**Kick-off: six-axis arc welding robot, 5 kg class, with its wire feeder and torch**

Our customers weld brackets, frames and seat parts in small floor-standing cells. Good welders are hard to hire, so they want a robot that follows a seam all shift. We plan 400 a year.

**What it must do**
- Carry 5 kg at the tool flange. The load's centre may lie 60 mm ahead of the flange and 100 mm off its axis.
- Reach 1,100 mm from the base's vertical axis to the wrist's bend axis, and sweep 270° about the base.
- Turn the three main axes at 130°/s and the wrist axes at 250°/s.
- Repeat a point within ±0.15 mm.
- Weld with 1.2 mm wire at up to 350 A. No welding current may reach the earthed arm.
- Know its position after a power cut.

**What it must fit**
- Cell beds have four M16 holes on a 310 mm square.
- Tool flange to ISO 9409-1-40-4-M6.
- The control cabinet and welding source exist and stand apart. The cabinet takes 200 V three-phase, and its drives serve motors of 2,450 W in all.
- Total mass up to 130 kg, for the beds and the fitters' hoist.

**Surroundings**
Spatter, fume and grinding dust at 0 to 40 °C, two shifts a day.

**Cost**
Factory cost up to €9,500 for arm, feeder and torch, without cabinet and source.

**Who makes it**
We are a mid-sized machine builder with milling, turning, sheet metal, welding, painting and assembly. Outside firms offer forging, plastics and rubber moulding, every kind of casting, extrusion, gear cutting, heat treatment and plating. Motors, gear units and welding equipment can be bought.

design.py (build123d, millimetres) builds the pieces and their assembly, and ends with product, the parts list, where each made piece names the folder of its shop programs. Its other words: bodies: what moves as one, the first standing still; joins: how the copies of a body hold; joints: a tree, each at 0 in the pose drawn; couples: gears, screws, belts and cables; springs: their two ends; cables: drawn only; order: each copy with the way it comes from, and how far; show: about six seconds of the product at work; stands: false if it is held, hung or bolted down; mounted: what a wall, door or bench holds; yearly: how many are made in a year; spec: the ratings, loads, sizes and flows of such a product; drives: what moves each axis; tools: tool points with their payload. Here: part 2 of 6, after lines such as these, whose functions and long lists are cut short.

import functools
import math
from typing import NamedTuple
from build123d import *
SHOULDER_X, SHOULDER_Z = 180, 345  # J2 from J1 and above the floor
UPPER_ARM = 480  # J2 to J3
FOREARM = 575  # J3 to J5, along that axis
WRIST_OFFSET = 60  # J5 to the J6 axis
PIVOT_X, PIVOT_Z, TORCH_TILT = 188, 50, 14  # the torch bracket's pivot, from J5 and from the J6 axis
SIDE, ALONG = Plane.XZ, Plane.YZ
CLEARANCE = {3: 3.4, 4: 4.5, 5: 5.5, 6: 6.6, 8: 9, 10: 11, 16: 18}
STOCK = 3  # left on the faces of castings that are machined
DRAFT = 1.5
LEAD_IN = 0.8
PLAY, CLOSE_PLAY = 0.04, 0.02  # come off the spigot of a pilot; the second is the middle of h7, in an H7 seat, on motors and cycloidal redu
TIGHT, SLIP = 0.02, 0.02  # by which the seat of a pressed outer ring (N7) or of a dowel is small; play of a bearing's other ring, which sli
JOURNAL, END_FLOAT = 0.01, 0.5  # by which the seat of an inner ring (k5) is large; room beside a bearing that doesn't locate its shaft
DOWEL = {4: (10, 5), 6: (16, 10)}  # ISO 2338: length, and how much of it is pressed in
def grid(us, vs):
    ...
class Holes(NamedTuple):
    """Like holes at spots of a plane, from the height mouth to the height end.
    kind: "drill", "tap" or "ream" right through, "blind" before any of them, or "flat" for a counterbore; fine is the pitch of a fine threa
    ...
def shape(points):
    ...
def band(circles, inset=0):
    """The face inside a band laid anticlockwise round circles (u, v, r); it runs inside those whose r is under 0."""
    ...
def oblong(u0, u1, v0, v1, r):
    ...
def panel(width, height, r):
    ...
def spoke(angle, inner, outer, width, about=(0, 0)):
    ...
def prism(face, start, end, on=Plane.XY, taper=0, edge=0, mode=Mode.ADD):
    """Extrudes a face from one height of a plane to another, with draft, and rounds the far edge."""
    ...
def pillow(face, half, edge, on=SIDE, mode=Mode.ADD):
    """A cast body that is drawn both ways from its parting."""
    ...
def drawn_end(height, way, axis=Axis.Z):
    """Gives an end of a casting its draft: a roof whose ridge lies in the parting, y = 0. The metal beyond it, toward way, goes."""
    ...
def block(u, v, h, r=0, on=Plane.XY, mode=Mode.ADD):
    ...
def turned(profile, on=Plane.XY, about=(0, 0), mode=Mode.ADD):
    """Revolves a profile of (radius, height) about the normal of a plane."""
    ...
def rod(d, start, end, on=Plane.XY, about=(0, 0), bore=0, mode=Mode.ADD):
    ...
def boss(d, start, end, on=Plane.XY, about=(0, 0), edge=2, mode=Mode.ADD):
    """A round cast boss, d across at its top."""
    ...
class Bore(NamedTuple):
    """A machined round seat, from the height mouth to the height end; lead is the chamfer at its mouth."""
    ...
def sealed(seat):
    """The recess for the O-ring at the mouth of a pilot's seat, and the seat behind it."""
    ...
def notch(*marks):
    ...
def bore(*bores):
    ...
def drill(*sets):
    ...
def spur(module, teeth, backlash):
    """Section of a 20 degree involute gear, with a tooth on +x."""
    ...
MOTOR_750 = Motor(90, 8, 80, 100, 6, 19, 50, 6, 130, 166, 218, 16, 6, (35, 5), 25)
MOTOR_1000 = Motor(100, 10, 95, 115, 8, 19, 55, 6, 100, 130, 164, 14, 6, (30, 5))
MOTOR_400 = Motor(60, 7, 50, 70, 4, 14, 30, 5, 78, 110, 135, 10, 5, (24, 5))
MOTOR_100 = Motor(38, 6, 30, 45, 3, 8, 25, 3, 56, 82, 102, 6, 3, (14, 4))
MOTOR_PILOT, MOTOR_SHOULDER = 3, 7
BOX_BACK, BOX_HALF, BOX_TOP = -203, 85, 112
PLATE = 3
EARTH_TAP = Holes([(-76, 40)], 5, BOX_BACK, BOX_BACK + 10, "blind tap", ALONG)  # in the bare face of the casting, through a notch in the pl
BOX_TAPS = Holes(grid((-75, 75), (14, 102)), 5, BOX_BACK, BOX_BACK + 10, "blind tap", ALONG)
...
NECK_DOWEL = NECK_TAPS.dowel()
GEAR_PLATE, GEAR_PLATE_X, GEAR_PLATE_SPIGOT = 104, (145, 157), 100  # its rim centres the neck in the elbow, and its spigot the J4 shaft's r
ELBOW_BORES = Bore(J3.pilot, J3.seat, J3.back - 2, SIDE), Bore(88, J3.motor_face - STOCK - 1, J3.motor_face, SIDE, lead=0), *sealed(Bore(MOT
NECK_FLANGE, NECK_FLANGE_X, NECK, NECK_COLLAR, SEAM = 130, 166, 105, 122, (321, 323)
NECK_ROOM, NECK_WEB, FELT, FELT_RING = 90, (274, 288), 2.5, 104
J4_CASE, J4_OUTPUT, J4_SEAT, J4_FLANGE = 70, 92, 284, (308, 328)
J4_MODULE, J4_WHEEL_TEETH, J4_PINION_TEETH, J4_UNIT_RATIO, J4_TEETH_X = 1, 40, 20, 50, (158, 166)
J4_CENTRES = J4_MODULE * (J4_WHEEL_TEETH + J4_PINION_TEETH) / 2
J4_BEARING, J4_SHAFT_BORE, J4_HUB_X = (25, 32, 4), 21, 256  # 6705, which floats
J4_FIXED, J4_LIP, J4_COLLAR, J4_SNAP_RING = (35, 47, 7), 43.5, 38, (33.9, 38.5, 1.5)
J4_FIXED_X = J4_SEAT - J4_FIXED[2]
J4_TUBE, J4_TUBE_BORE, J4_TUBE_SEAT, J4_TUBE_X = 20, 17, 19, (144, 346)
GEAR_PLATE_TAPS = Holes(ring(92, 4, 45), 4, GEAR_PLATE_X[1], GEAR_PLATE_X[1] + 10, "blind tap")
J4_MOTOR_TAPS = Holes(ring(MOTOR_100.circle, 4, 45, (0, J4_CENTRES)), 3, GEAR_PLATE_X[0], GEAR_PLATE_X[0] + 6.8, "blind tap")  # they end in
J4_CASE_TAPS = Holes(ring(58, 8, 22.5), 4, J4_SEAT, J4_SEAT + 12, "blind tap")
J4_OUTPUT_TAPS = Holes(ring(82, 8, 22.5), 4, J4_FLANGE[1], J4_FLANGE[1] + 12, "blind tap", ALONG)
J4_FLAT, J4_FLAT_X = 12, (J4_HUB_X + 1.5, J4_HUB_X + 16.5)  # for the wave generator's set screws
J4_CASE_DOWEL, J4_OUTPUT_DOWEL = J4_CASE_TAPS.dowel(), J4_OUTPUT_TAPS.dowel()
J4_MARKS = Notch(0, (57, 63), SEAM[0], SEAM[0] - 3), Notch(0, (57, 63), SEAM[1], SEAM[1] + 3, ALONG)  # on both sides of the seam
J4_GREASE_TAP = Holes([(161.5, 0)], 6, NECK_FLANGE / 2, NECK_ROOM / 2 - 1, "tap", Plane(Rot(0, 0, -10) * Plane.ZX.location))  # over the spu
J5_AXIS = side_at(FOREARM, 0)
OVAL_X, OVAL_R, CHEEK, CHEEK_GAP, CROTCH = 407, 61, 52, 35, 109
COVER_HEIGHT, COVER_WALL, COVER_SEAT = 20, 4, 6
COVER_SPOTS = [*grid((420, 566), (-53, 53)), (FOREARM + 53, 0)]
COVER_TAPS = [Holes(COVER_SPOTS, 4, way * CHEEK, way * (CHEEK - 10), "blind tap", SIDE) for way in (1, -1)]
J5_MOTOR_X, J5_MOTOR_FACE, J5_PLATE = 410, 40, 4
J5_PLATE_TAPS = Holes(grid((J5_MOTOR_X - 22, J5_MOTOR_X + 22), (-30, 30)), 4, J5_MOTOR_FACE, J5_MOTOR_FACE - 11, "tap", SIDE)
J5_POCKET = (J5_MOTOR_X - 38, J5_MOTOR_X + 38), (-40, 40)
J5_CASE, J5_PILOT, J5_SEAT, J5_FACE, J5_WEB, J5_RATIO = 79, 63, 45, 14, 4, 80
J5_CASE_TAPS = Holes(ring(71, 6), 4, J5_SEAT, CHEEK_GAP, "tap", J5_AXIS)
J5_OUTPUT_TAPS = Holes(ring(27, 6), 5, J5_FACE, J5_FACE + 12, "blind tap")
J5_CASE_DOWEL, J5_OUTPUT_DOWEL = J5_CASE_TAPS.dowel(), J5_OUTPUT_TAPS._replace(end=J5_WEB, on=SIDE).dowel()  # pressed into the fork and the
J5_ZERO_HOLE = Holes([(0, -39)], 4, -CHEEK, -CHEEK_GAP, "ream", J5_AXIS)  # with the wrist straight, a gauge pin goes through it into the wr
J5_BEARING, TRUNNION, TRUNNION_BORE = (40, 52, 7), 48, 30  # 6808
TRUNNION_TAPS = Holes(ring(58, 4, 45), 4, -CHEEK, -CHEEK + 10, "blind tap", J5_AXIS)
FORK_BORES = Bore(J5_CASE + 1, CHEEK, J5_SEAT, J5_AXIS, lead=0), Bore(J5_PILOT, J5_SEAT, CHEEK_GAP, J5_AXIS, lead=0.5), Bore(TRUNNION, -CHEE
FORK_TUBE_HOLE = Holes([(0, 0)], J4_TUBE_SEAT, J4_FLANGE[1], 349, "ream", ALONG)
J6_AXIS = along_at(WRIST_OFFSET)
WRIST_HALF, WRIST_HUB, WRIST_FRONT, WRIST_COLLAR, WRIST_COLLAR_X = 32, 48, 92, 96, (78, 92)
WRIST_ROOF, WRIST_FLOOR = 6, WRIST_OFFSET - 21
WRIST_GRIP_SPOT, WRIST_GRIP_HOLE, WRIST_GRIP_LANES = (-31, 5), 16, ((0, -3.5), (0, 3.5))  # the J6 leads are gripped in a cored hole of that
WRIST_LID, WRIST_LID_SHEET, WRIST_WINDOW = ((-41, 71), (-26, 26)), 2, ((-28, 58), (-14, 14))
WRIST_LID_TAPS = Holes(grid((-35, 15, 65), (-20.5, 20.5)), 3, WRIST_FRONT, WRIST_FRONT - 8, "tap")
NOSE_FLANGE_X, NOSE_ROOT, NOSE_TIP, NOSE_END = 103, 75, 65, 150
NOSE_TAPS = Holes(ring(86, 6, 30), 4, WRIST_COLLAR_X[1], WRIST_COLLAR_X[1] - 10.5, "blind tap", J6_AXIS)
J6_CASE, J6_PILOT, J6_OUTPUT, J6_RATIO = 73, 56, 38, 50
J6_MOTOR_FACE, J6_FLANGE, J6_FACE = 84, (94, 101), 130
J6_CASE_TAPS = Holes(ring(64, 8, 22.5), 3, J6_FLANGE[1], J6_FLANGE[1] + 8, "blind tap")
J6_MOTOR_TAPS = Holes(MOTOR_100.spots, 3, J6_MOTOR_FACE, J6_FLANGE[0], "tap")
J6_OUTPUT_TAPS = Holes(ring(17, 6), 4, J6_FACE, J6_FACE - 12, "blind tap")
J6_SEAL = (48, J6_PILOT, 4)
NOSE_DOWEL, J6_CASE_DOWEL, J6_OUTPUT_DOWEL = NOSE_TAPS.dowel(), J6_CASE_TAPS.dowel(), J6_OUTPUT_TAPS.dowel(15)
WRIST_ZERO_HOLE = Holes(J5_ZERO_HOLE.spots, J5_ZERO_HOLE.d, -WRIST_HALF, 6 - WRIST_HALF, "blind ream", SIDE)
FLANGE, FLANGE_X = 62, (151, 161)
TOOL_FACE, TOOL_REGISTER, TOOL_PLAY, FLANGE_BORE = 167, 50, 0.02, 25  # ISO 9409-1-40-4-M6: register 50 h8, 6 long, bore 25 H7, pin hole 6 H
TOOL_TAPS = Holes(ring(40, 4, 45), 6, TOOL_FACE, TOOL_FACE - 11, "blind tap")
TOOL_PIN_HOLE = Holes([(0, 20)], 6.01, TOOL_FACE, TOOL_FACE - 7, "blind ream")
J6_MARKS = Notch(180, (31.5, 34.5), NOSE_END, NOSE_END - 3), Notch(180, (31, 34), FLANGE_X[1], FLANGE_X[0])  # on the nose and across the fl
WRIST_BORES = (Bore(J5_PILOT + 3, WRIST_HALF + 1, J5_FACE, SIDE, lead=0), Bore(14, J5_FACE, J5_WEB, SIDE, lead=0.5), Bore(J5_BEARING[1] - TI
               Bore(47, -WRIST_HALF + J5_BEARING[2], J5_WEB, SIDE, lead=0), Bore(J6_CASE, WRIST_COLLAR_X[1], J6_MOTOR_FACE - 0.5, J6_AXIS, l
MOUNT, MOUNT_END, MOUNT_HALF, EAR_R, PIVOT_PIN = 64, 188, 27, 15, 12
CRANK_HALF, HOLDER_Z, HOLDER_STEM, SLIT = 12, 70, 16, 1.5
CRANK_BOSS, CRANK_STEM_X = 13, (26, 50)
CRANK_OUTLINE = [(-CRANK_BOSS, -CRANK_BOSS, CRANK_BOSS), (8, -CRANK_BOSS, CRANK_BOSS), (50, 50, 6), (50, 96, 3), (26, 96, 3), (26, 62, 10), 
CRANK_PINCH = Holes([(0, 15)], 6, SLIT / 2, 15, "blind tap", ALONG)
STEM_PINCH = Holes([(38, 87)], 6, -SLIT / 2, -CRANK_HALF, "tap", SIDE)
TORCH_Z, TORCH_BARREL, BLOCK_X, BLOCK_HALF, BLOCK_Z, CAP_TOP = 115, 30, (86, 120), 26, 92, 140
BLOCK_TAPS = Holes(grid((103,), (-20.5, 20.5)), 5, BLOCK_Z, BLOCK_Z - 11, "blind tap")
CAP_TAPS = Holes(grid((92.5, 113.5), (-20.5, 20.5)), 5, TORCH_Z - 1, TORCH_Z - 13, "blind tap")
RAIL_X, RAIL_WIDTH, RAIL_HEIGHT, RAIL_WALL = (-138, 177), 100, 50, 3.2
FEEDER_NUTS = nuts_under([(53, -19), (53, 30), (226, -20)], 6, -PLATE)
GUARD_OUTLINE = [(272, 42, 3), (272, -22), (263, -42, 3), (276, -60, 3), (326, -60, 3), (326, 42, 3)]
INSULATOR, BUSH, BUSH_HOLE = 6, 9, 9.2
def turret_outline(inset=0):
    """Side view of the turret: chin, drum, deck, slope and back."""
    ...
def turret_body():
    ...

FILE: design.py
@functools.cache
def turret_room():
    with BuildPart() as room:
        half = TURRET_HALF - TURRET_WALL
        for way in (1, -1):
            prism(turret_outline(TURRET_WALL), 0, way * half, SIDE, edge=3)
        turned([(0, J1_FACE), (J1_SPIGOT / 2 + 10, J1_FACE), (J1_SPIGOT / 2 + 10, CHAMBER_ROOF, 20), (0, CHAMBER_ROOF)], mode=Mode.SUBTRACT)
        turned([(0, J2.motor_face - STOCK), (J2.pilot / 2 + 7, J2.motor_face - STOCK, 16), (J2.pilot / 2 + 7, J2.back - 4, 4), (J2.case / 2 + 3, J2.back + 1, 4), (J2.case / 2 + 3, TURRET_HALF), (0, TURRET_HALF)], J2_AXIS, mode=Mode.SUBTRACT)
        block((EYEBOLT_X - 20, EYEBOLT_X + 24), (EYEBOLT_TAPS.end - 10, TURRET_DECK + 10), (-TURRET_HALF, TURRET_HALF), 10, SIDE, Mode.SUBTRACT)
        rod(DRAIN_PILLAR, CHIN_Z, SHOULDER_Z - J2_DRAIN_R, about=J2_DRAIN_TAP.spots[0], mode=Mode.SUBTRACT)
        turned([(0, -half), (DRUM_PAD / 2, -half), (DRUM_PAD / 2 - 2 * DRUM_PAD_RELIEF, -half - DRUM_PAD_RELIEF), (0, -half - DRUM_PAD_RELIEF)], J2_AXIS)
        prism(panel(TURRET_WINDOW, TURRET_WINDOW, 8), -16, STOCK, LID_FACE)
        rod(150, -half + 9, DRUM_PAD_TOP - STOCK, J2_AXIS)
        turned([(0, J2.motor_face - STOCK - 1), (MOTOR_1000.pilot / 2 - STOCK, J2.motor_face - STOCK - 1), (MOTOR_1000.pilot / 2 - STOCK, J2.back + 1), (J2.pilot / 2 - STOCK, J2.back + 1, 4), (J2.pilot / 2 - STOCK, J2.seat + STOCK),
                (J2.case / 2 - 2, J2.seat + STOCK, 4), (J2.case / 2 - 2, DRUM_RING_TOP), (0, DRUM_RING_TOP)], J2_AXIS)
        turned([(0, J1_FACE - 2 * STOCK), (J1_SPIGOT / 2 - STOCK, J1_FACE - 2 * STOCK), (J1_SPIGOT / 2 - STOCK, J1_BEARING_Z - 1 - STOCK, 4), (J1_TUBE_SEAT / 2 - STOCK, J1_BEARING_Z - 1 - STOCK), (J1_TUBE_SEAT / 2 - STOCK, CHAMBER_ROOF + 1), (0, CHAMBER_ROOF + 1)])
    return room.part


EYEBOLT_SEATS = EYEBOLT_TAPS.seats(28, EYEBOLT_TAPS.mouth + 6, EYEBOLT_TAPS.mouth)
TURRET_SEATS = TURRET_PORT_TAP.seats(58, TURRET_PORT_TAP.mouth + 12, TURRET_PORT_TAP.mouth, SIDE), J1_GREASE_TAP.seats(22, J1_GREASE_TAP.mouth + 3, J1_GREASE_TAP.mouth, SIDE), J1_VENT_TAP.seats(24, J1_VENT_TAP.mouth - 3, J1_VENT_TAP.mouth, ALONG)
CLIP_SEAT = CLIP_TAP.seats(22, CLIP_TAP.mouth + 3, CLIP_TAP.mouth, SIDE)
J1_GLAND_SEAT = J1_GLAND_TAP.seats(48, STOCK, J1_GLAND_TAP.mouth, LID_FACE)
J2_DRAIN_SEAT, J3_DRAIN_SEAT = (tap.seats(16, tap.mouth - 3, tap.mouth) for tap in (J2_DRAIN_TAP, J3_DRAIN_TAP))
J1_MOTOR_SEAT = (GEAR_CASE_BACK - 20, J1_MOTOR_X + 48), (-GEAR_CASE_HALF - 20, GEAR_CASE_HALF + 20)


def make_turret():
    with BuildPart() as turret:
        add(turret_body())
        add(turret_room(), mode=Mode.SUBTRACT)
        rod(DISC + 10, J1_FACE - 10, J1_FACE, mode=Mode.SUBTRACT)
        block(*J1_MOTOR_SEAT, (J1_MOTOR_Z, J1_MOTOR_Z + 10), mode=Mode.SUBTRACT)
        prism(panel(TURRET_LID + 6, TURRET_LID + 6, 8), 0, 2 * STOCK, LID_FACE, mode=Mode.SUBTRACT)
        rod(DRUM_PAD + 6, DRUM_PAD_TOP - 6, DRUM_PAD_TOP, J2_AXIS, mode=Mode.SUBTRACT)
        bore(*TURRET_BORES_BELOW, *TURRET_BORES_ABOVE, *TURRET_BORES_NEAR, *TURRET_BORES_FAR)
        drill(EYEBOLT_SEATS, *TURRET_SEATS, J1_OUTPUT_TAPS, J1_OUTPUT_DOWEL, J1_MOTOR_TAPS, J1_BUFFER_TAPS, J2.case_taps, J2.case_dowel, J2_MOTOR_TAPS, J2_COVER_TAPS, TURRET_LID_TAPS, EYEBOLT_TAPS, TURRET_PORT_TAP)
        drill(BOARD_COVER_TAPS, CLIP_SEAT, CLIP_TAP, J1_GLAND_SEAT, J1_GLAND_TAP, J1_GREASE_TAP, J1_VENT_TAP, J2_DRAIN_SEAT, J2_DRAIN_TAP, *J2_DRAIN_WAYS)
        notch(J1_MARKS[1], J2_MARK)
    return turret.part


def arm_pan(inset, start):
    """The beam, or the hollow in it: thick at the shoulder, thin at the elbow, its outer edge well rounded."""
    with BuildPart() as pan:
        prism(band(ARM_OUTLINE, inset), start, ARM_THICK + 5, SIDE, 4)
        crown = [(-150, ARM_THICK - inset), (ARM_RAMP[0], ARM_THICK - inset, 200), (ARM_RAMP[1], ARM_THIN - inset, 200), (UPPER_ARM + 150, ARM_THIN - inset), (UPPER_ARM + 150, 200), (-150, 200)]
        prism(shape(crown), -150, 150, Plane((0, 0, 0), x_dir=(1, 0, 0), z_dir=(0, 0, -1)), mode=Mode.SUBTRACT)
        outer = [f for f in pan.faces() if f.normal_at().Y < -0.9]
        fillet([e for f in outer for e in f.edges() if e.bounding_box().size.X > 1], ARM_EDGE - inset)
    return pan.part


@functools.cache
def arm_body():
    with BuildPart() as body:
        add(arm_pan(0, ARM_FACE - STOCK))
        prism(band(ARM_OUTLINE, -ARM_RIM), ARM_FACE - STOCK, ARM_RIM_TOP, SIDE, 3, 3)
    return body.part


@functools.cache
def arm_room():
    back = ARM_FACE - STOCK
    with BuildPart() as room:
        add(arm_pan(ARM_WALL, back - 1))
        for d, (_, on, _) in zip(ARM_HUBS, ARM_ENDS):
            boss(d, ARM_THICK, back - 5, on, mode=Mode.SUBTRACT)
        for seats in ARM_STOP_SEATS:
            for spot in seats.spots:
                boss(round(1.8 * seats.d), ARM_THICK, back - 5, SIDE, spot, mode=Mode.SUBTRACT)
        for taps in CLAMP_TAPS:
            for spot in taps.spots:
                boss(14, taps.mouth, ARM_BACK + 1, SIDE, spot, mode=Mode.SUBTRACT)
        for x in ARM_RIB_X:
            prism(spoke(90, -90, 90, ARM_RIB + 2, (x, 0)), ARM_THICK, ARM_BACK + 1, SIDE, DRAFT, mode=Mode.SUBTRACT)
        block((0, UPPER_ARM), (-100, 100), (ARM_BACK, ARM_BACK + ARM_WALL), on=SIDE, mode=Mode.SUBTRACT)
        for spot in ARM_WINDOW_SPOTS:
            rod(ARM_WINDOW, ARM_BACK - 1, ARM_BACK + ARM_WALL + 1, SIDE, spot)
        for unit, on, top in ARM_ENDS:
            boss(unit.spigot - 2 * STOCK - 4, back - 1, top - 14, on, edge=4)
    return room.part


ARM_BORES = [sealed(Bore(unit.spigot, ARM_FACE, ARM_FACE + 7, on)) for unit, on, _ in ARM_ENDS]
ARM_SEATS = [unit.output_taps.seats(2 * unit.output_taps.d, top + 1, top - sunk, on) for (unit, on, top), sunk in zip(ARM_ENDS, ARM_SUNK)]
ARM_HOLES = [unit.output_taps.clear(seats.end, ARM_FACE, on) for (unit, on, _), seats in zip(ARM_ENDS, ARM_SEATS)]
ARM_DOWELS = [Holes([unit.dowel], 6 - TIGHT, ARM_FACE, ARM_FACE + 10, "blind ream", on) for unit, on, _ in ARM_ENDS]
ARM_GREASE_TAPS = [Holes([(0, 0)], 6, top, top - 15, "tap", on) for _, on, top in ARM_ENDS]


def make_upper_arm():
    with BuildPart() as arm:
        add(arm_body())
        add(arm_room(), mode=Mode.SUBTRACT)
        block((-150, UPPER_ARM + 150), (-150, 150), (0, ARM_FACE), on=SIDE, mode=Mode.SUBTRACT)
        bore(*ARM_BORES[0], *ARM_BORES[1])
        drill(*ARM_SEATS, *ARM_HOLES, *ARM_DOWELS, *ARM_GREASE_TAPS, *CLAMP_TAPS, *ARM_STOP_SEATS)
        notch(*ARM_MARKS)
    return arm.part


def elbow_outline(front, top, inset=0):
    r = 12
    return band([(0, 0, ELBOW_BARREL), (ELBOW_FRONT - 6, ELBOW_CHIN - 14, -14), (front - r, ELBOW_CHIN + r, r), (front - r, top - r, r), (ELBOW_BACK + r, top - r, r), (ELBOW_BACK + 24, 76, 24)], inset)

@functools.cache
def elbow_body():
    with BuildPart() as body:
        front, top, r = ELBOW_FRONT + STOCK + 2, ELBOW_TOP + STOCK + 2, 12
        pillow(elbow_outline(front - 1, top - 1), ELBOW_HALF - 1, 6)
        pillow(band([(ELBOW_BACK + r - 0.5, ELBOW_CREASE + r, r), (-10, ELBOW_CREASE - 200, -200), (front - r, ELBOW_CHIN + 8 + r, r), (front - r, top - r, r), (ELBOW_BACK + r - 0.5, top - r, r)]), ELBOW_HALF + 1, 6)
        prism(panel(HATCH[0] + 1, HATCH[1] + 1, 7), -8, STOCK, HATCH_FACE, DRAFT, 1)
        boss(J3.case + 5, ELBOW_HALF - 4, J3.seat + STOCK, SIDE, edge=1)
        boss(ELBOW_PAD, -ELBOW_HALF + 4, ELBOW_PAD_TOP - STOCK, SIDE, edge=1)
        boss(54, ELBOW_HALF - 4, ELBOW_PORT_TAP.mouth + STOCK, SIDE, ELBOW_PORT, 1)
        boss(J3_LIMIT_BOSS, ELBOW_HALF - 6, J3_LIMIT_TAP.mouth + 1.5, SIDE, J3_LIMIT_TAP.spots[0], 1)
        for angle, outline in zip(J3_LUG_ANGLES, J3_LUGS):
            prism(Rot(0, 0, angle) * shape(outline), ELBOW_HALF - 8, J3_LUG_TOP, SIDE, DRAFT, 1)
    return body.part


@functools.cache
def elbow_room():
    with BuildPart() as room:
        half = ELBOW_HALF - 1 - ELBOW_WALL
        for way in (1, -1):
            prism(elbow_outline(ELBOW_FRONT - 7, ELBOW_ROOF + ELBOW_WALL + 1, ELBOW_WALL + 1), 0, way * half, SIDE, edge=3)
        turned([(0, J3.motor_face - STOCK), (J3.pilot / 2 + 6, J3.motor_face - STOCK, 14), (J3.pilot / 2 + 6, 38, 4), (J3.case / 2 + 6, 44), (J3.case / 2 + 6, ELBOW_HALF), (0, ELBOW_HALF)], SIDE, mode=Mode.SUBTRACT)
        boss(J3_LIMIT_BOSS - 2, ELBOW_HALF, J3_LIMIT_TAP.end + 1, SIDE, J3_LIMIT_TAP.spots[0], mode=Mode.SUBTRACT)
        rod(DRAIN_PILLAR, -ELBOW_BARREL, -J3_DRAIN_R, about=J3_DRAIN_TAP.spots[0], mode=Mode.SUBTRACT)
        block(*ELBOW_WINDOW, (ELBOW_ROOF - 1, ELBOW_TOP + STOCK + 3), 12)
        prism(panel(*HATCH_WINDOW, 8), -14, STOCK, HATCH_FACE)
        rod(GEAR_PLATE - 2 * STOCK, ELBOW_FRONT - 16, ELBOW_FRONT + STOCK + 3, J4_AXIS)
        rod(104, -half + 9, ELBOW_PAD_TOP - STOCK, SIDE)
        turned([(0, J3.motor_face - STOCK - 1), (MOTOR_400.pilot / 2 - STOCK, J3.motor_face - STOCK - 1), (MOTOR_400.pilot / 2 - STOCK, J3.back + 1), (J3.pilot / 2 - STOCK, J3.back + 1, 4), (J3.pilot / 2 - STOCK, J3.seat + STOCK), (0, J3.seat + STOCK)], SIDE)
    return room.part


ELBOW_PORT_SEAT = ELBOW_PORT_TAP.seats(58, ELBOW_PORT_TAP.mouth + STOCK + 1, ELBOW_PORT_TAP.mouth, SIDE)


def make_elbow_housing():
    with BuildPart() as elbow:
        add(elbow_body())
        add(elbow_room(), mode=Mode.SUBTRACT)
        block((-150, ELBOW_FRONT), (-100, 100), (-100, ELBOW_TOP), mode=Mode.INTERSECT)
        rod(J3.case + 7, J3.seat, J3.seat + 20, SIDE, mode=Mode.SUBTRACT)
        rod(ELBOW_PAD + 6, ELBOW_PAD_TOP - 6, ELBOW_PAD_TOP, SIDE, mode=Mode.SUBTRACT)
        prism(panel(HATCH[0] + 6, HATCH[1] + 6, 8), 0, 2 * STOCK, HATCH_FACE, mode=Mode.SUBTRACT)
        block(*BRACKET_RECESS, (BRACKET_SEAT, ELBOW_TOP), 5, mode=Mode.SUBTRACT)
        bore(*ELBOW_BORES)
        drill(ELBOW_PORT_SEAT, ELBOW_PORT_TAP, J3.case_taps, J3.case_dowel, J3_MOTOR_TAPS, J3_COVER_TAPS, ELBOW_LID_TAPS, HATCH_TAPS, RAIL_TAPS, NECK_TAPS, NECK_DOWEL)
        drill(BRACKET_TAPS, J3_LIMIT_SEAT, J3_LIMIT_TAP, J3_DRAIN_SEAT, J3_DRAIN_TAP, *J3_DRAIN_WAYS)
        notch(J3_MARK)
    return elbow.part


@functools.cache
def neck_body():
    back, front = ELBOW_FRONT - STOCK, SEAM[0] + STOCK
    with BuildPart() as body:
        turned([(0, back - 2), (NECK_FLANGE / 2, back - 2), (NECK_FLANGE / 2, NECK_FLANGE_X, 1.5), (NECK / 2 - 0.5, NECK_FLANGE_X + 0.6, 2), (NECK / 2 + 1, 297, 14), (NECK_COLLAR / 2, 306, 5), (NECK_COLLAR / 2, front + 2), (0, front + 2)])
        drawn_end(back - 1, -1)
        drawn_end(front + 1, 1)
        for angle in range(0, 360, 90):
            rib = shape([(NECK / 2 - 4, NECK_FLANGE_X - 2), (NECK_FLANGE / 2 - 1.5, NECK_FLANGE_X - 2), (NECK_FLANGE / 2 - 2, NECK_FLANGE_X + 3), (NECK / 2 - 4, NECK_FLANGE_X + 30)])
            prism(rib, -3, 3, Plane.XZ.rotated((0, 0, angle)))
    return body.part


@functools.cache
def neck_room():
    with BuildPart() as room:
        back, front = ELBOW_FRONT - STOCK - 2, SEAM[0] + STOCK + 2
        turned([(0, back), (NECK_ROOM / 2, back), (NECK_ROOM / 2 + 1, NECK_WEB[0] - STOCK, 5), (J4_LIP / 2 - STOCK, NECK_WEB[0] - STOCK), (J4_LIP / 2 - STOCK, NECK_WEB[1] + STOCK), (J4_OUTPUT / 2 - 1, NECK_WEB[1] + STOCK, 4), (J4_OUTPUT / 2 - 1, front), (0, front)])
        for spot in GEAR_PLATE_TAPS.spots:
            boss(12, back - 1, GEAR_PLATE_TAPS.end + 9, about=spot, edge=4, mode=Mode.SUBTRACT)
    return room.part


NECK_BORES_BACK = Bore(GEAR_PLATE_SPIGOT, ELBOW_FRONT, GEAR_PLATE_X[1], lead=0.5), Bore(68, NECK_WEB[0] - STOCK - 1, NECK_WEB[0], lead=0)
NECK_BORES_FRONT = Bore(J4_OUTPUT + 4, SEAM[0], NECK_WEB[1]), Bore(J4_CASE, NECK_WEB[1], J4_SEAT, lead=0.5), Bore(J4_FIXED[1] + SLIP, J4_SEAT, J4_FIXED_X - PLAY, lead=0.5), Bore(J4_LIP, J4_FIXED_X - PLAY, NECK_WEB[0] - 1, lead=0)
NECK_SEATS = Holes([(1.25 * u, 1.25 * v) for u, v in NECK_TAPS.spots], 40, NECK_FLANGE_X + 4, NECK_FLANGE_X - 2, "flat")  # scallops, since no spot facer passes the collar
NECK_HOLES = NECK_TAPS.clear(ELBOW_FRONT, NECK_FLANGE_X), J4_CASE_TAPS.clear(J4_SEAT, NECK_WEB[0])
NECK_DOWEL_HOLES = NECK_DOWEL.slip(), J4_CASE_DOWEL.slip(through=NECK_WEB[0])


def make_neck():
    with BuildPart() as neck:
        add(neck_body())
        add(neck_room(), mode=Mode.SUBTRACT)
        rod(2 * NECK_FLANGE, ELBOW_FRONT, SEAM[0], mode=Mode.INTERSECT)
        bore(*NECK_BORES_BACK, *NECK_BORES_FRONT)
        drill(NECK_SEATS, *NECK_HOLES, *NECK_DOWEL_HOLES, GEAR_PLATE_TAPS, J4_GREASE_TAP)
        notch(J4_MARKS[0])
    return neck.part


OVAL = [(OVAL_X, 0, OVAL_R), (FOREARM, 0, OVAL_R)]
FORK_COLLAR = (SEAM[1] - STOCK - 2, 60.5, 60.5), (333, 60.5, 60.5), (348, 56, 60.3), (366, 51, 60), (388, 48, 59.5), (412, 47, 59)  # x, half width, half height


@functools.cache
def fork_body():
    with BuildPart() as body:
        for x, wide, high in FORK_COLLAR:
            with BuildSketch(ALONG.offset(x)):
                Ellipse(wide, high)
        loft()
        drawn_end(SEAM[1] - STOCK - 1, -1, Axis.X)
        pillow(band(OVAL, -1.4), CHEEK + STOCK, 0)
    return body.part


@functools.cache
def fork_room():
    with BuildPart() as room:
        prism(band([(OVAL_X, 0, OVAL_R - 7), (FOREARM, 0, OVAL_R - 7)]), -CHEEK_GAP - 2, J5_MOTOR_FACE - 10, SIDE)
        rod(44, 348, 380, ALONG)
        block((FOREARM - CROTCH - 6, FOREARM + 80), (-80, 80), (-CHEEK, CHEEK), on=SIDE, mode=Mode.SUBTRACT)
        block((J5_MOTOR_X - 28, J5_MOTOR_X + 23), (-22, 22), (0, CHEEK + STOCK), 4, SIDE)
        block((J5_POCKET[0][0] + STOCK, J5_POCKET[0][1] - STOCK), (J5_POCKET[1][0] + STOCK, J5_POCKET[1][1] - STOCK), (J5_MOTOR_FACE + STOCK, CHEEK + STOCK), 10, SIDE)
        block((366, 450), (-38, 38), (-CHEEK - STOCK, 0), 24, SIDE)
        for way in (1, -1):
            block((464, 526), (-42, 42), (way * (CHEEK_GAP + 7), way * (CHEEK + STOCK)), 10, SIDE)
        block((FOREARM - CROTCH, FOREARM + 80), (-CHEEK_GAP, CHEEK_GAP), (-80, 80), 5)
        rod(J5_PILOT - 2 * STOCK, 0, CHEEK + STOCK, J5_AXIS)
        rod(TRUNNION - 2 * STOCK, -CHEEK - STOCK, 0, J5_AXIS)
    return room.part


def make_fork():
    with BuildPart() as fork:
        add(fork_body())
        add(fork_room(), mode=Mode.SUBTRACT)
        block((SEAM[1] - 30, SEAM[1]), (-80, 80), (-80, 80), mode=Mode.SUBTRACT)
        for way in (1, -1):
            prism(band(OVAL, -2.5), way * CHEEK, way * (CHEEK + 12), SIDE, mode=Mode.SUBTRACT)
        block(*J5_POCKET, (J5_MOTOR_FACE, CHEEK), 10, SIDE, Mode.SUBTRACT)
        bore(*FORK_BORES)
        drill(FORK_TUBE_HOLE, J4_OUTPUT_TAPS, J4_OUTPUT_DOWEL, *COVER_TAPS, J5_PLATE_TAPS, J5_CASE_TAPS, J5_CASE_DOWEL, TRUNNION_TAPS, J5_ZERO_HOLE)
        notch(J4_MARKS[1])
    return fork.part


def oval(profile, mode=Mode.ADD):
    """A profile of (radius, height), swept round both ends of the oval and along its sides."""
    half = Plane.YZ * shape(profile)
    both = Plane.YZ * shape([*profile[1:-1], *[(-p[0], *p[1:]) for p in profile[-2:0:-1]]])
    length = FOREARM - OVAL_X
    add(Solid.revolve(half, 180, Axis.Z).fuse(Solid.extrude(both, (length, 0, 0)), Pos(length, 0, 0) * Rot(0, 0, 180) * Solid.revolve(half, 180, Axis.Z)), mode=mode)


OVAL_HOLES = Holes([(x - OVAL_X, z) for x, z in COVER_SPOTS], CLEARANCE[4], COVER_SEAT, 0)
OVAL_SEATS = OVAL_HOLES.seats(10, COVER_HEIGHT + 1, COVER_SEAT)


@functools.cache
def oval_cover_body():
    with BuildPart() as body:
        oval([(0, -2), (OVAL_R, -2), (OVAL_R - 0.3, 4, 1.2), (OVAL_R - 3, 4.5, 1.2), (OVAL_R - 5.3, 13, 9), (43.5, COVER_HEIGHT, 12), (0, COVER_HEIGHT)])
    return body.part


@functools.cache
def oval_cover_room():
    with BuildPart() as room:
        oval([(0, -3), (OVAL_R - 6, -3), (OVAL_R - 9, 10, 6), (42, COVER_HEIGHT - COVER_WALL, 8), (0, COVER_HEIGHT - COVER_WALL)])
        for spot in OVAL_HOLES.spots:
            boss(16, COVER_HEIGHT, -6, about=spot, mode=Mode.SUBTRACT)
    return room.part


def make_oval_cover():
    with BuildPart() as cover:
        add(oval_cover_body())
        add(oval_cover_room(), mode=Mode.SUBTRACT)
        split(bisect_by=Plane.XY)
        drill(OVAL_SEATS, OVAL_HOLES)
    return cover.part


BOARD_COVER_HOLES = BOARD_COVER_TAPS.clear(BOARD_COVER_SEAT, 0)
BOARD_COVER_SEATS = BOARD_COVER_TAPS.seats(8, BOARD_COVER_HEIGHT + 1, BOARD_COVER_SEAT)
LIFTING_SHEET, LIFTING_TAPS = 1, Holes(grid((-37, 37), (-27, 27)), 3, BOARD_COVER_HEIGHT, BOARD_COVER_HEIGHT - BOARD_COVER_WALL, "tap")  # through the cover's wall, clear of the leads inside


@functools.cache
def board_cover_body():
    with BuildPart() as body:
        prism(panel(TURRET_LID, TURRET_LID, 6), -2, BOARD_COVER_HEIGHT, taper=DRAFT, edge=3)
    return body.part


@functools.cache
def board_cover_room():
    with BuildPart() as room:
        prism(panel(TURRET_LID - 2 * BOARD_COVER_WALL, TURRET_LID - 2 * BOARD_COVER_WALL, 5), -3, BOARD_COVER_HEIGHT - BOARD_COVER_WALL, taper=DRAFT, edge=2)
        for spot in BOARD_COVER_TAPS.spots:
            turned([(0, -4), (5.5, -4), (6.5, BOARD_COVER_HEIGHT), (0, BOARD_COVER_HEIGHT)], about=spot, mode=Mode.SUBTRACT)
    return room.part


def make_board_cover():
    with BuildPart() as cover:
        add(board_cover_body())
        add(board_cover_room(), mode=Mode.SUBTRACT)
        split(bisect_by=Plane.XY)
        drill(BOARD_COVER_SEATS, BOARD_COVER_HOLES, LIFTING_TAPS)
    return cover.part


@functools.cache
def wrist_body():
    front, end = WRIST_FRONT + STOCK, WRIST_COLLAR_X[1] + STOCK
    with BuildPart() as body:
        pillow(band([(0, 0, WRIST_HUB), (86, -8, -29), (end - 9, 28, 6), (end - 9, front - 6, 6), (8 - WRIST_HUB, front - 8, 8)]), WRIST_HALF, 4)
        turned([(0, WRIST_COLLAR_X[0] - 3), (WRIST_COLLAR / 2, WRIST_COLLAR_X[0], 2), (WRIST_COLLAR / 2, end + 2), (0, end + 2)], J6_AXIS)
        drawn_end(end + 1, 1, Axis.X)
    return body.part


@functools.cache
def wrist_room():
    with BuildPart() as room:
        block((-WRIST_HALF + 6, WRIST_HALF - 6), (WRIST_FLOOR, WRIST_FRONT - WRIST_ROOF), (6 - WRIST_HUB, WRIST_COLLAR_X[1] + STOCK + 2), 4, ALONG)
        rod(2 * WRIST_HUB - 14, J5_WEB - 2, 10 - WRIST_HALF, SIDE)
        block((-18, 20), (0, WRIST_OFFSET), (J5_WEB - 2, 10 - WRIST_HALF), on=SIDE)
        rod(WRIST_GRIP_HOLE, 0, WRIST_OFFSET, about=WRIST_GRIP_SPOT)
        rod(43, -WRIST_HALF, 0, SIDE)
        boss(J5_PILOT - 3, WRIST_HALF, J5_FACE + 2, SIDE)
        block(*WRIST_WINDOW, (WRIST_FRONT - 8, WRIST_FRONT + STOCK + 1), 6)
    return room.part


WRIST_HOLES = J5_OUTPUT_TAPS.clear(J5_FACE, J5_WEB, SIDE), J5_OUTPUT_DOWEL
WRIST_LID_SEAT = (-70, WRIST_COLLAR_X[0] - 4), (-50, 50)


def make_wrist_body():
    with BuildPart() as wrist:
        add(wrist_body())
        add(wrist_room(), mode=Mode.SUBTRACT)
        rod(WRIST_COLLAR + 10, WRIST_COLLAR_X[1], WRIST_COLLAR_X[1] + 10, J6_AXIS, mode=Mode.SUBTRACT)
        block(*WRIST_LID_SEAT, (WRIST_FRONT, WRIST_FRONT + 20), mode=Mode.SUBTRACT)
        bore(*WRIST_BORES)
        drill(*WRIST_HOLES, WRIST_ZERO_HOLE, NOSE_TAPS, NOSE_DOWEL, WRIST_LID_TAPS)
    return wrist.part


# ================================================================ turned and milled pieces
J1_BACKLASH, J4_BACKLASH = 0.06, 0.05
J1_WHEEL_TIP, J1_PINION_TIP = (J1_MODULE * (count + 2) / 2 for count in (J1_WHEEL_TEETH, J1_PINION_TEETH))
J1_WHEEL = [(J1_WHEEL_BORE / 2, J1_WHEEL_Z[0], -LEAD_IN), (J1_WHEEL_TIP, J1_WHEEL_Z[0], -0.5), (J1_WHEEL_TIP, J1_WHEEL_Z[1], -0.5), (60, J1_WHEEL_Z[1], -0.5), (60, J1_WHEEL_WEB, 2), (J1_WHEEL_BORE / 2, J1_WHEEL_WEB, -0.5)]
J1_WHEEL_HOLES = J1_WHEEL_TAPS.clear(J1_WHEEL_WEB, J1_WHEEL_Z[0])


def teeth(module, count, backlash, span):
    """Cuts the gaps of a spur gear into the blank that is being built."""
    blank = band([(-1, 0, module * (count + 8) / 2), (1, 0, module * (count + 8) / 2)])
    prism(Face(blank.outer_wire(), [spur(module, count, backlash).outer_wire()]), *span, mode=Mode.SUBTRACT)


def keyway(motor, start, end):
    block((0, motor.keyway), (-motor.key / 2, motor.key / 2), (start, end), mode=Mode.SUBTRACT)


def make_j1_wheel():
    with BuildPart() as wheel:
        turned(J1_WHEEL)
        teeth(J1_MODULE, J1_WHEEL_TEETH, J1_BACKLASH, J1_WHEEL_Z)
        drill(J1_WHEEL_HOLES)
    return wheel.part


J1_PINION_Z, J1_PINION_HUB = (J1_MOTOR_Z - J1_WHEEL_Z[1] - 1, J1_MOTOR_Z - J1_WHEEL_Z[0] + 1), 16
J1_END_WASHER, J1_PINION_SEAT = (6.6, 26, 2.5), MOTOR_750.reach + END_FLOAT  # the end screw draws the washer on to this seat, and so the hub against the shaft's shoulder
J1_PINION = [(MOTOR_750.shaft / 2, MOTOR_SHOULDER, -LEAD_IN), (J1_PINION_HUB, MOTOR_SHOULDER, -0.5), (J1_PINION_HUB, J1_PINION_Z[0], 1), (J1_PINION_TIP, J1_PINION_Z[0], -0.5), (J1_PINION_TIP, J1_PINION_Z[1], -0.5),
             (J1_END_WASHER[1] / 2 + 0.5, J1_PINION_Z[1], -0.5), (J1_END_WASHER[1] / 2 + 0.5, J1_PINION_SEAT, 0.5), (MOTOR_750.shaft / 2, J1_PINION_SEAT, -0.5)]


def make_j1_pinion():
    with BuildPart() as pinion:
        turned(J1_PINION)
        teeth(J1_MODULE, J1_PINION_TEETH, J1_BACKLASH, J1_PINION_Z)
        keyway(MOTOR_750, 0, J1_PINION_Z[1])
    return pinion.part


J1_PRESS, J4_PRESS = 0.08, 0.05
J1_GUARD = [(J1_TUBE_BORE / 2, J1_TUBE_Z[0], -1), (J1_TUBE / 2, J1_TUBE_Z[0], -1.2), (J1_TUBE / 2, J1_TUBE_STEP), ((J1_TUBE_SEAT + J1_PRESS) / 2, J1_TUBE_STEP), ((J1_TUBE_SEAT + J1_PRESS) / 2, J1_TUBE_Z[1], -0.5), (J1_TUBE_BORE / 2, J1_TUBE_Z[1], -1)]
J4_GUARD = [(J4_TUBE_BORE / 2, J4_TUBE_X[0], -0.6), (J4_TUBE / 2, J4_TUBE_X[0], -0.4), (J4_TUBE / 2, J4_FLANGE[1]), ((J4_TUBE_SEAT + J4_PRESS) / 2, J4_FLANGE[1]), ((J4_TUBE_SEAT + J4_PRESS) / 2, J4_TUBE_X[1], -0.4), (J4_TUBE_BORE / 2, J4_TUBE_X[1], -0.6)]


def make_j1_guard_tube():  # keeps the harness off the turning input sleeve
    with BuildPart() as tube:
        turned(J1_GUARD)
    return tube.part


def make_j4_guard_tube():  # keeps the wrist leads off the turning shaft
    with BuildPart() as tube:
        turned(J4_GUARD)
    return tube.part


J4_WHEEL_TIP, J4_PINION_TIP = (J4_MODULE * (count + 2) / 2 for count in (J4_WHEEL_TEETH, J4_PINION_TEETH))
J4_BEARING_X, J4_JOURNAL = GEAR_PLATE_X[1] - J4_BEARING[2], J4_BEARING[0] + JOURNAL
J4_SHAFT = [(J4_SHAFT_BORE / 2, J4_BEARING_X, -0.3), (J4_JOURNAL / 2, J4_BEARING_X, -0.5), (J4_JOURNAL / 2, GEAR_PLATE_X[1]), (13.4, GEAR_PLATE_X[1]), (13.4, J4_TEETH_X[0]), (J4_WHEEL_TIP, J4_TEETH_X[0], -0.3),
            (J4_WHEEL_TIP, J4_TEETH_X[1], -0.3), (14, J4_TEETH_X[1], 1), (14, J4_HUB_X), ((J4_BEARING[0] - PLAY) / 2, J4_HUB_X), ((J4_BEARING[0] - PLAY) / 2, J4_SEAT - 1, -0.5), (J4_SHAFT_BORE / 2, J4_SEAT - 1, -0.3)]


def make_j4_shaft():
    with BuildPart() as shaft:
        turned(J4_SHAFT)
        teeth(J4_MODULE, J4_WHEEL_TEETH, J4_BACKLASH, J4_TEETH_X)
        block(J4_FLAT_X, (-10, 10), (J4_FLAT, J4_FLAT + 2), on=Plane.ZX, mode=Mode.SUBTRACT)
    return shaft.part


J4_PINION_Z, J4_PINION_HUB, J4_PINION_END = tuple(x - GEAR_PLATE_X[0] for x in J4_TEETH_X), 8, 28
J4_PINION = [(MOTOR_100.shaft / 2, J4_PINION_Z[0], -0.4), (J4_PINION_TIP, J4_PINION_Z[0], -0.3), (J4_PINION_TIP, J4_PINION_Z[1], -0.3), (J4_PINION_HUB, J4_PINION_Z[1], 0.5), (J4_PINION_HUB, J4_PINION_END, -0.4), (MOTOR_100.shaft / 2, J4_PINION_END, -0.4)]
J4_PINION_TAP = Holes([(23.5, 0)], 3, J4_PINION_HUB, MOTOR_100.shaft / 2 - 0.5, "tap", Plane.ZX)


def make_j4_pinion():
    with BuildPart() as pinion:
        turned(J4_PINION)
        teeth(J4_MODULE, J4_PINION_TEETH, J4_BACKLASH, J4_PINION_Z)
        keyway(MOTOR_100, 0, J4_PINION_END)
        drill(J4_PINION_TAP)
    return pinion.part


GEAR_PLATE_FLOOR, GEAR_PLATE_RELIEF = J4_BEARING_X - END_FLOAT, 29.5  # the seat's floor is relieved behind the inner ring and the shaft's end
GEAR_PLATE_BLANK = [(J4_TUBE / 2 + 0.5, GEAR_PLATE_X[0], -0.5), ((GEAR_PLATE - PLAY) / 2, GEAR_PLATE_X[0], -LEAD_IN), ((GEAR_PLATE - PLAY) / 2, ELBOW_FRONT - END_FLOAT, -0.3), ((GEAR_PLATE_SPIGOT - PLAY) / 2, ELBOW_FRONT - END_FLOAT, -0.6),
                    ((GEAR_PLATE_SPIGOT - PLAY) / 2, GEAR_PLATE_X[1], -0.5), ((J4_BEARING[1] + SLIP) / 2, GEAR_PLATE_X[1], -0.5), ((J4_BEARING[1] + SLIP) / 2, GEAR_PLATE_FLOOR), (GEAR_PLATE_RELIEF / 2, GEAR_PLATE_FLOOR),
                    (GEAR_PLATE_RELIEF / 2, GEAR_PLATE_FLOOR - 1), (J4_TUBE / 2 + 0.5, GEAR_PLATE_FLOOR - 1)]
GEAR_PLATE_PILOT = Bore(MOTOR_100.pilot, GEAR_PLATE_X[0], GEAR_PLATE_X[0] + MOTOR_PILOT + 0.3, about=(0, J4_CENTRES), lead=0.4)
GEAR_PLATE_HOLES = GEAR_PLATE_TAPS.clear(*GEAR_PLATE_X), Holes([(0, J4_CENTRES)], 2 * J4_PINION_TIP + 1, *GEAR_PLATE_X), J4_MOTOR_TAPS  # the motor comes out with its pinion on


def make_j4_gear_plate():
    with BuildPart() as plate:
        turned(GEAR_PLATE_BLANK)
        bore(GEAR_PLATE_PILOT)
        drill(*GEAR_PLATE_HOLES)
    return plate.part


TRUNNION_TOP, TRUNNION_JOURNAL, TRUNNION_SEAT = CHEEK + 4, J5_BEARING[0] - SLIP, (WRIST_HALF - J5_BEARING[2], WRIST_HALF + END_FLOAT)
TRUNNION_BLANK = [(TRUNNION_BORE / 2, TRUNNION_SEAT[0], -1.5), (TRUNNION_JOURNAL / 2, TRUNNION_SEAT[0], -0.5), (TRUNNION_JOURNAL / 2, TRUNNION_SEAT[1]), (21.5, TRUNNION_SEAT[1]), (21.5, CHEEK_GAP), ((TRUNNION - PLAY) / 2, CHEEK_GAP, -0.5),
                  ((TRUNNION - PLAY) / 2, CHEEK), (34, CHEEK), (34, TRUNNION_TOP, -0.5), (TRUNNION_BORE / 2, TRUNNION_TOP, 3)]
TRUNNION_HOLES = TRUNNION_TAPS.clear(TRUNNION_TOP, CHEEK)


def make_trunnion():
    with BuildPart() as trunnion:
        turned(TRUNNION_BLANK)
        drill(TRUNNION_HOLES)
    return trunnion.part

J6_RING_BLANK = [(MOTOR_100.pilot / 2, J6_MOTOR_FACE, -0.5), ((J6_CASE - PLAY) / 2, J6_MOTOR_FACE, -0.5), ((J6_CASE - PLAY) / 2, J6_FLANGE[0], -0.4), (MOTOR_100.pilot / 2, J6_FLANGE[0], -0.4)]
J6_RING_SEAT = J6_MOTOR_FACE + 3.5
J6_RING_HOLES = J6_CASE_TAPS.seats(6, J6_MOTOR_FACE, J6_RING_SEAT), J6_CASE_TAPS.clear(J6_MOTOR_FACE, J6_FLANGE[0]), J6_MOTOR_TAPS


def make_j6_motor_ring():
    with BuildPart() as motor_ring:
        turned(J6_RING_BLANK)
        drill(*J6_RING_HOLES)
    return motor_ring.part


NOSE_BLANK = [(J6_CASE / 2, WRIST_COLLAR_X[1], -0.5), (WRIST_COLLAR / 2, WRIST_COLLAR_X[1], -0.8), (WRIST_COLLAR / 2, NOSE_FLANGE_X, -0.8), (NOSE_ROOT / 2, NOSE_FLANGE_X, 1), (NOSE_ROOT / 2, 114, 40), (NOSE_TIP / 2, NOSE_END, -0.6),
              (J6_PILOT / 2, NOSE_END, -0.5), (J6_PILOT / 2, J6_FLANGE[1], -0.5), (J6_CASE / 2, J6_FLANGE[1])]
NOSE_HOLES = NOSE_TAPS.clear(WRIST_COLLAR_X[1], NOSE_FLANGE_X), NOSE_DOWEL.slip(), J6_CASE_TAPS, J6_CASE_DOWEL


def make_wrist_nose():
    with BuildPart() as nose:
        turned(NOSE_BLANK)
        drill(*NOSE_HOLES)
        notch(J6_MARKS[0])
    return nose.part


FLANGE_WEB, FLANGE_WAY = J6_FACE + 10, 9
FLANGE_BLANK = [(FLANGE_WAY / 2, J6_FACE), (J6_OUTPUT / 2, J6_FACE), (J6_OUTPUT / 2, J6_FACE - 2, -0.4), (J6_SEAL[0] / 2, J6_FACE - 2, -LEAD_IN), (J6_SEAL[0] / 2, FLANGE_X[0], 0.8), (FLANGE / 2, FLANGE_X[0], -0.5), (FLANGE / 2, FLANGE_X[1], -0.5),
                ((TOOL_REGISTER - TOOL_PLAY) / 2, FLANGE_X[1]), ((TOOL_REGISTER - TOOL_PLAY) / 2, TOOL_FACE, -0.5), (FLANGE_BORE / 2, TOOL_FACE, -0.5), (FLANGE_BORE / 2, FLANGE_WEB), (FLANGE_WAY / 2, FLANGE_WEB)]
FLANGE_HOLES, FLANGE_DOWEL_HOLE = (J6_OUTPUT_TAPS.clear(FLANGE_WEB, J6_FACE), TOOL_TAPS, TOOL_PIN_HOLE), J6_OUTPUT_DOWEL.slip()


def make_tool_flange():
    with BuildPart() as flange:
        turned(FLANGE_BLANK)
        drill(*FLANGE_HOLES, FLANGE_DOWEL_HOLE)
        notch(J6_MARKS[1])
    return flange.part


MOUNT_BACK, MOUNT_TOP, MOUNT_SEAT, MOUNT_SLOT = FLANGE_X[1] + 1, PIVOT_X - EAR_R, TOOL_FACE + 11, (CRANK_HALF + 0.1, MOUNT / 2)
MOUNT_RECESS = Bore(TOOL_REGISTER, MOUNT_BACK, TOOL_FACE, ALONG, lead=0.5)
MOUNT_SIDE = [(MOUNT_TOP, 0), (MOUNT_END, 0), (MOUNT_END, PIVOT_Z - EAR_R - 3, 8.5), (PIVOT_X + EAR_R, PIVOT_Z - EAR_R + 4, 13), (PIVOT_X + EAR_R, PIVOT_Z + EAR_R, EAR_R), (MOUNT_TOP, PIVOT_Z + EAR_R, EAR_R)]
MOUNT_PLAN = [(0, 0, MOUNT / 2), (MOUNT_HALF - 2, PIVOT_Z + EAR_R, 2), (2 - MOUNT_HALF, PIVOT_Z + EAR_R, 2)]
MOUNT_HOLES = TOOL_TAPS.seats(11, MOUNT_END, MOUNT_SEAT, ALONG), TOOL_TAPS.clear(MOUNT_END, TOOL_FACE, ALONG)
MOUNT_DOWEL = Holes(TOOL_PIN_HOLE.spots, 6 - TIGHT, TOOL_FACE, TOOL_FACE + DOWEL[6][1], "blind ream", ALONG)
MOUNT_PIN = Holes([(PIVOT_X, PIVOT_Z)], PIVOT_PIN - TIGHT, MOUNT / 2, -MOUNT / 2, "ream", SIDE)


def make_torch_mount():
    with BuildPart() as mount:
        prism(shape([(MOUNT_TOP, -MOUNT), (MOUNT_END, -MOUNT), *MOUNT_SIDE[2:]]), -MOUNT, MOUNT, SIDE)
        prism(band(MOUNT_PLAN), MOUNT_TOP, PIVOT_X + EAR_R, ALONG, mode=Mode.INTERSECT)
        rod(MOUNT, MOUNT_BACK, MOUNT_TOP, ALONG)
        bore(MOUNT_RECESS)
        block((-MOUNT_SLOT[0], MOUNT_SLOT[0]), (MOUNT_SLOT[1], 2 * PIVOT_Z), (MOUNT_BACK, PIVOT_X + 2 * EAR_R), 6.5, ALONG, Mode.SUBTRACT)
        drill(*MOUNT_HOLES, MOUNT_DOWEL, MOUNT_PIN)
    return mount.part


CRANK_HOLES_SIDE = Holes([(0, 0)], PIVOT_PIN + PLAY, CRANK_HALF, -CRANK_HALF, "ream", SIDE), STEM_PINCH.clear(CRANK_HALF, 0, SIDE), STEM_PINCH
CRANK_HOLES_TOP = Holes([(0, HOLDER_Z)], HOLDER_STEM, *CRANK_STEM_X, "ream", ALONG), CRANK_PINCH.clear(-CRANK_BOSS, 0, ALONG), CRANK_PINCH


def make_cranked_arm():
    with BuildPart() as crank:
        prism(shape(CRANK_OUTLINE), -CRANK_HALF, CRANK_HALF, SIDE)
        drill(*CRANK_HOLES_SIDE, *CRANK_HOLES_TOP)
        block((-SLIT / 2, SLIT / 2), (0, 30), (-CRANK_HALF, CRANK_HALF), on=SIDE, mode=Mode.SUBTRACT)
        block((20, 60), (HOLDER_Z, 100), (-SLIT / 2, SLIT / 2), on=SIDE, mode=Mode.SUBTRACT)
    return crank.part


BLOCK_SEAT = BLOCK_Z + 8
BLOCK_HOLES = BLOCK_TAPS.seats(9, TORCH_Z - 1, BLOCK_SEAT), BLOCK_TAPS.clear(TORCH_Z - 1, BLOCK_Z), CAP_TAPS
CAP_HOLES = CAP_TAPS.clear(CAP_TOP, TORCH_Z + 1)


def jaw_section(split, back):
    """Section of a jaw round half the torch's barrel, between the split and the jaw's rounded back."""
    with BuildSketch(mode=Mode.PRIVATE) as section:
        add(shape([(-BLOCK_HALF, split), (BLOCK_HALF, split), (BLOCK_HALF, back, 2), (-BLOCK_HALF, back, 2)]))
        with Locations((0, TORCH_Z)):
            Circle(TORCH_BARREL / 2, mode=Mode.SUBTRACT)
    return section.face()


CLAMP_JAW, CAP_JAW = (TORCH_Z - 1, BLOCK_Z), (TORCH_Z + 1, CAP_TOP)


def make_torch_clamp():
    with BuildPart() as clamp:
        prism(jaw_section(*CLAMP_JAW), *BLOCK_X, ALONG)
        drill(*BLOCK_HOLES)
    return clamp.part


def make_torch_cap():
    with BuildPart() as cap:
        prism(jaw_section(*CAP_JAW), *BLOCK_X, ALONG)
        drill(CAP_HOLES)
    return cap.part


# ================================================================ spun, sawn and sheet pieces
SPUN = 2
J2_CAN, J3_CAN = (DRUM_PAD / 2 - 1, 78, 68, 110), (ELBOW_PAD / 2 - 1, 49, 43, 80)  # radius of flange, mouth and crown, and depth


def can_inside(flange, mouth, crown, depth):
    return [(0, depth), (crown, depth, 12), (mouth, 0, 2 * SPUN), (flange, 0)]


def motor_can(size, taps):
    with BuildPart() as can:
        turned([*can_inside(*size), *can_outside(*size)])
        drill(taps.clear(SPUN, 0))
    return can.part


def can_outside(flange, mouth, crown, depth):
    out = SPUN * math.tan(math.atan2(depth, mouth - crown) / 2)
    return [(flange, SPUN), (mouth + out, SPUN, SPUN), (crown + out, depth + SPUN, 12 + SPUN), (0, depth + SPUN)]


def make_j2_motor_cover():
    return motor_can(J2_CAN, J2_COVER_TAPS)


def make_j3_motor_cover():
    return motor_can(J3_CAN, J3_COVER_TAPS)


def flat(outline, thickness, holes):
    """A flat plate on z = 0 with round holes (spots, d)."""
    with BuildPart() as plate:
        with BuildSketch():
            add(outline)
            for spots, d in holes:
                with Locations(*spots):
                    Circle(d / 2, mode=Mode.SUBTRACT)
        extrude(amount=thickness)
    return plate.part


def passing(taps):
    return taps.spots, CLEARANCE[taps.d]


class Grommet(NamedTuple):
    """It is slit, and goes in after the leads, whose plugs pass the bare hole."""

    spot: tuple
    hole: float
    sheet: float
    lanes: dict


LID_SHEET = 2
LID_GRIP = Grommet((0, -20), 32, LID_SHEET, {(7.5, 0): SIGNAL_TRUNK, (-7.5, 0): ARM_SIGNAL_TRUNK, (-0.5, 9.5): SIGNAL_LEAD, (-0.5, -9.5): SIGNAL_LEAD})
RAIL_GROMMET = Grommet((116, -4), 24, RAIL_WALL, {(5, 0): 8, (-5, 0): 6})
BOARD, BOARD_THICK, BOARD_LIFT = ((-36, 36), (-3, 43)), 1.6, 8
BOARD_PLUGS = {"trunk": (13, 3), "J1": (-17, 3), "arm": (-15, 15), "J2": (16, 15)}
CELL_HOLDER, CELL_HOLDER_PEGS = (0, 33), [(-23.24, 6), (23.24, -6)]  # Keystone 2460
BOARD_TAPS = Holes(grid((-32, 32), (1, 20)), 3, BOARD_LIFT, 0, "tap", LID_FACE)
TURRET_LID_PLATE = panel(TURRET_LID, TURRET_LID, 6), LID_SHEET, [passing(TURRET_LID_TAPS), passing(BOARD_COVER_TAPS), ([LID_GRIP.spot], LID_GRIP.hole), (BOARD_TAPS.spots, 4.2)]
HATCH_PLATE = panel(*HATCH, 6), LID_SHEET, [passing(HATCH_TAPS)]
LIFTING_PLATE = panel(84, 64, 4), LIFTING_SHEET, [passing(LIFTING_TAPS)]
ELBOW_LID_PLATE = band(oblong(ELBOW_BACK + 3, ELBOW_FRONT - 2, 4 - ELBOW_HALF, ELBOW_HALF - 4, 5)), PLATE, [passing(ELBOW_LID_TAPS), passing(RAIL_TAPS)]
WRIST_LID_PLATE = band(oblong(*WRIST_LID[0], *WRIST_LID[1], 4)), WRIST_LID_SHEET, [passing(WRIST_LID_TAPS)]
GUARD_PLATE = shape(GUARD_OUTLINE), PLATE, [([(301, 34)], 7)]
INSULATOR_PLATE = band(oblong(28, 268, -38, 44, 5)), INSULATOR, [(FEEDER_NUTS.spots, BUSH_HOLE)]
BELT_SLOTS = [(x - J5_MOTOR_X, z) for x, z in J5_PLATE_TAPS.spots], 6
J5_MOTOR_TAPS = Holes(MOTOR_100.spots, 3, 0, J5_PLATE, "tap")
J5_MOTOR_PLATE = band(oblong(-34, 34, -38, 38, 9)), J5_PLATE, [([(0, 0)], MOTOR_100.pilot + 0.3)]


def make_connector_plate():
    with BuildPart() as plate:
        add(flat(band(oblong(2 - BOX_HALF, BOX_HALF - 2, 5, BOX_TOP - 2, 6)), PLATE, [passing(BOX_TAPS)]))
        with BuildSketch():
            add(spoke(180, 0, 20, 14, EARTH_TAP.spots[0]))
            for c in CONNECTORS:
                with Locations(c.spot):
                    Circle(c.thread / 2 + 0.2)
                with Locations((c.spot[0], c.spot[1] + c.thread / 2 - SOCKET_FLAT + 0.2)):
                    Rectangle(c.thread, 2 * SOCKET_FLAT, align=(Align.CENTER, Align.MIN), mode=Mode.SUBTRACT)
        extrude(amount=PLATE, mode=Mode.SUBTRACT)
    return plate.part


def make_bottom_plate():
    return flat(Face(Wire.make_circle(BOTTOM / 2)), BOTTOM_SHEET, [passing(BOTTOM_TAPS)])


def make_turret_lid():
    return flat(*TURRET_LID_PLATE)


def make_lifting_plate():  # printed with the transport pose and the spreader beam, and forbids lifting in any other pose
    return flat(*LIFTING_PLATE)


def make_elbow_lid():
    return flat(*ELBOW_LID_PLATE)


def make_elbow_hatch():
    return flat(*HATCH_PLATE)


def make_wrist_lid():
    return flat(*WRIST_LID_PLATE)


def make_feeder_guard():
    return flat(*GUARD_PLATE)


def make_feeder_insulator():  # keeps the welding current off the arm
    return flat(*INSULATOR_PLATE)


def make_j4_face_seal():  # a narrow ring of oiled felt, squeezed by a fifth in the seam, so that it drags with about 1 N m
    with BuildPart() as seal:
        rod(FELT_RING, 0, FELT, bore=J4_OUTPUT - 1)
    return seal.part


def make_battery_board():
    pegs = [(CELL_HOLDER[0] + u, CELL_HOLDER[1] + v) for u, v in CELL_HOLDER_PEGS]
    return flat(band(oblong(*BOARD[0], *BOARD[1], 2)), BOARD_THICK, [(BOARD_TAPS.spots, 3.2), (pegs, 2.64)])


def belt_slot(spot):
    return band([(spot[0] - BELT_SLOTS[1] / 2, spot[1], CLEARANCE[4] / 2), (spot[0] + BELT_SLOTS[1] / 2, spot[1], CLEARANCE[4] / 2)])


def make_j5_motor_plate():  # slides in to take the belt, and is drawn back by a spring balance while its screws are tightened
    with BuildPart() as plate:
        add(flat(*J5_MOTOR_PLATE))
        for spot in BELT_SLOTS[0]:
            prism(belt_slot(spot), 0, J5_PLATE, mode=Mode.SUBTRACT)
        drill(J5_MOTOR_TAPS)
    return plate.part


WRAP_SHEET = 1


def make_spatter_wrap():
    with BuildPart() as wrap:
        with BuildSketch(Plane.XZ):
            add(shape([(WRAP_BORE / 2, 0), (WRAP_BORE / 2 + WRAP_SHEET, 0), (WRAP_BORE / 2 + WRAP_SHEET, WRAP_Z[1] - WRAP_Z[0]), (WRAP_BORE / 2, WRAP_Z[1] - WRAP_Z[0])]))
        revolve(axis=Axis.Z, revolution_arc=WRAP_ANGLE)
    return wrap.part


CLAMP_END, CLAMP_NIP = CLAMP_SPAN / 2 + CLAMP_WIDTH / 2, 0.4
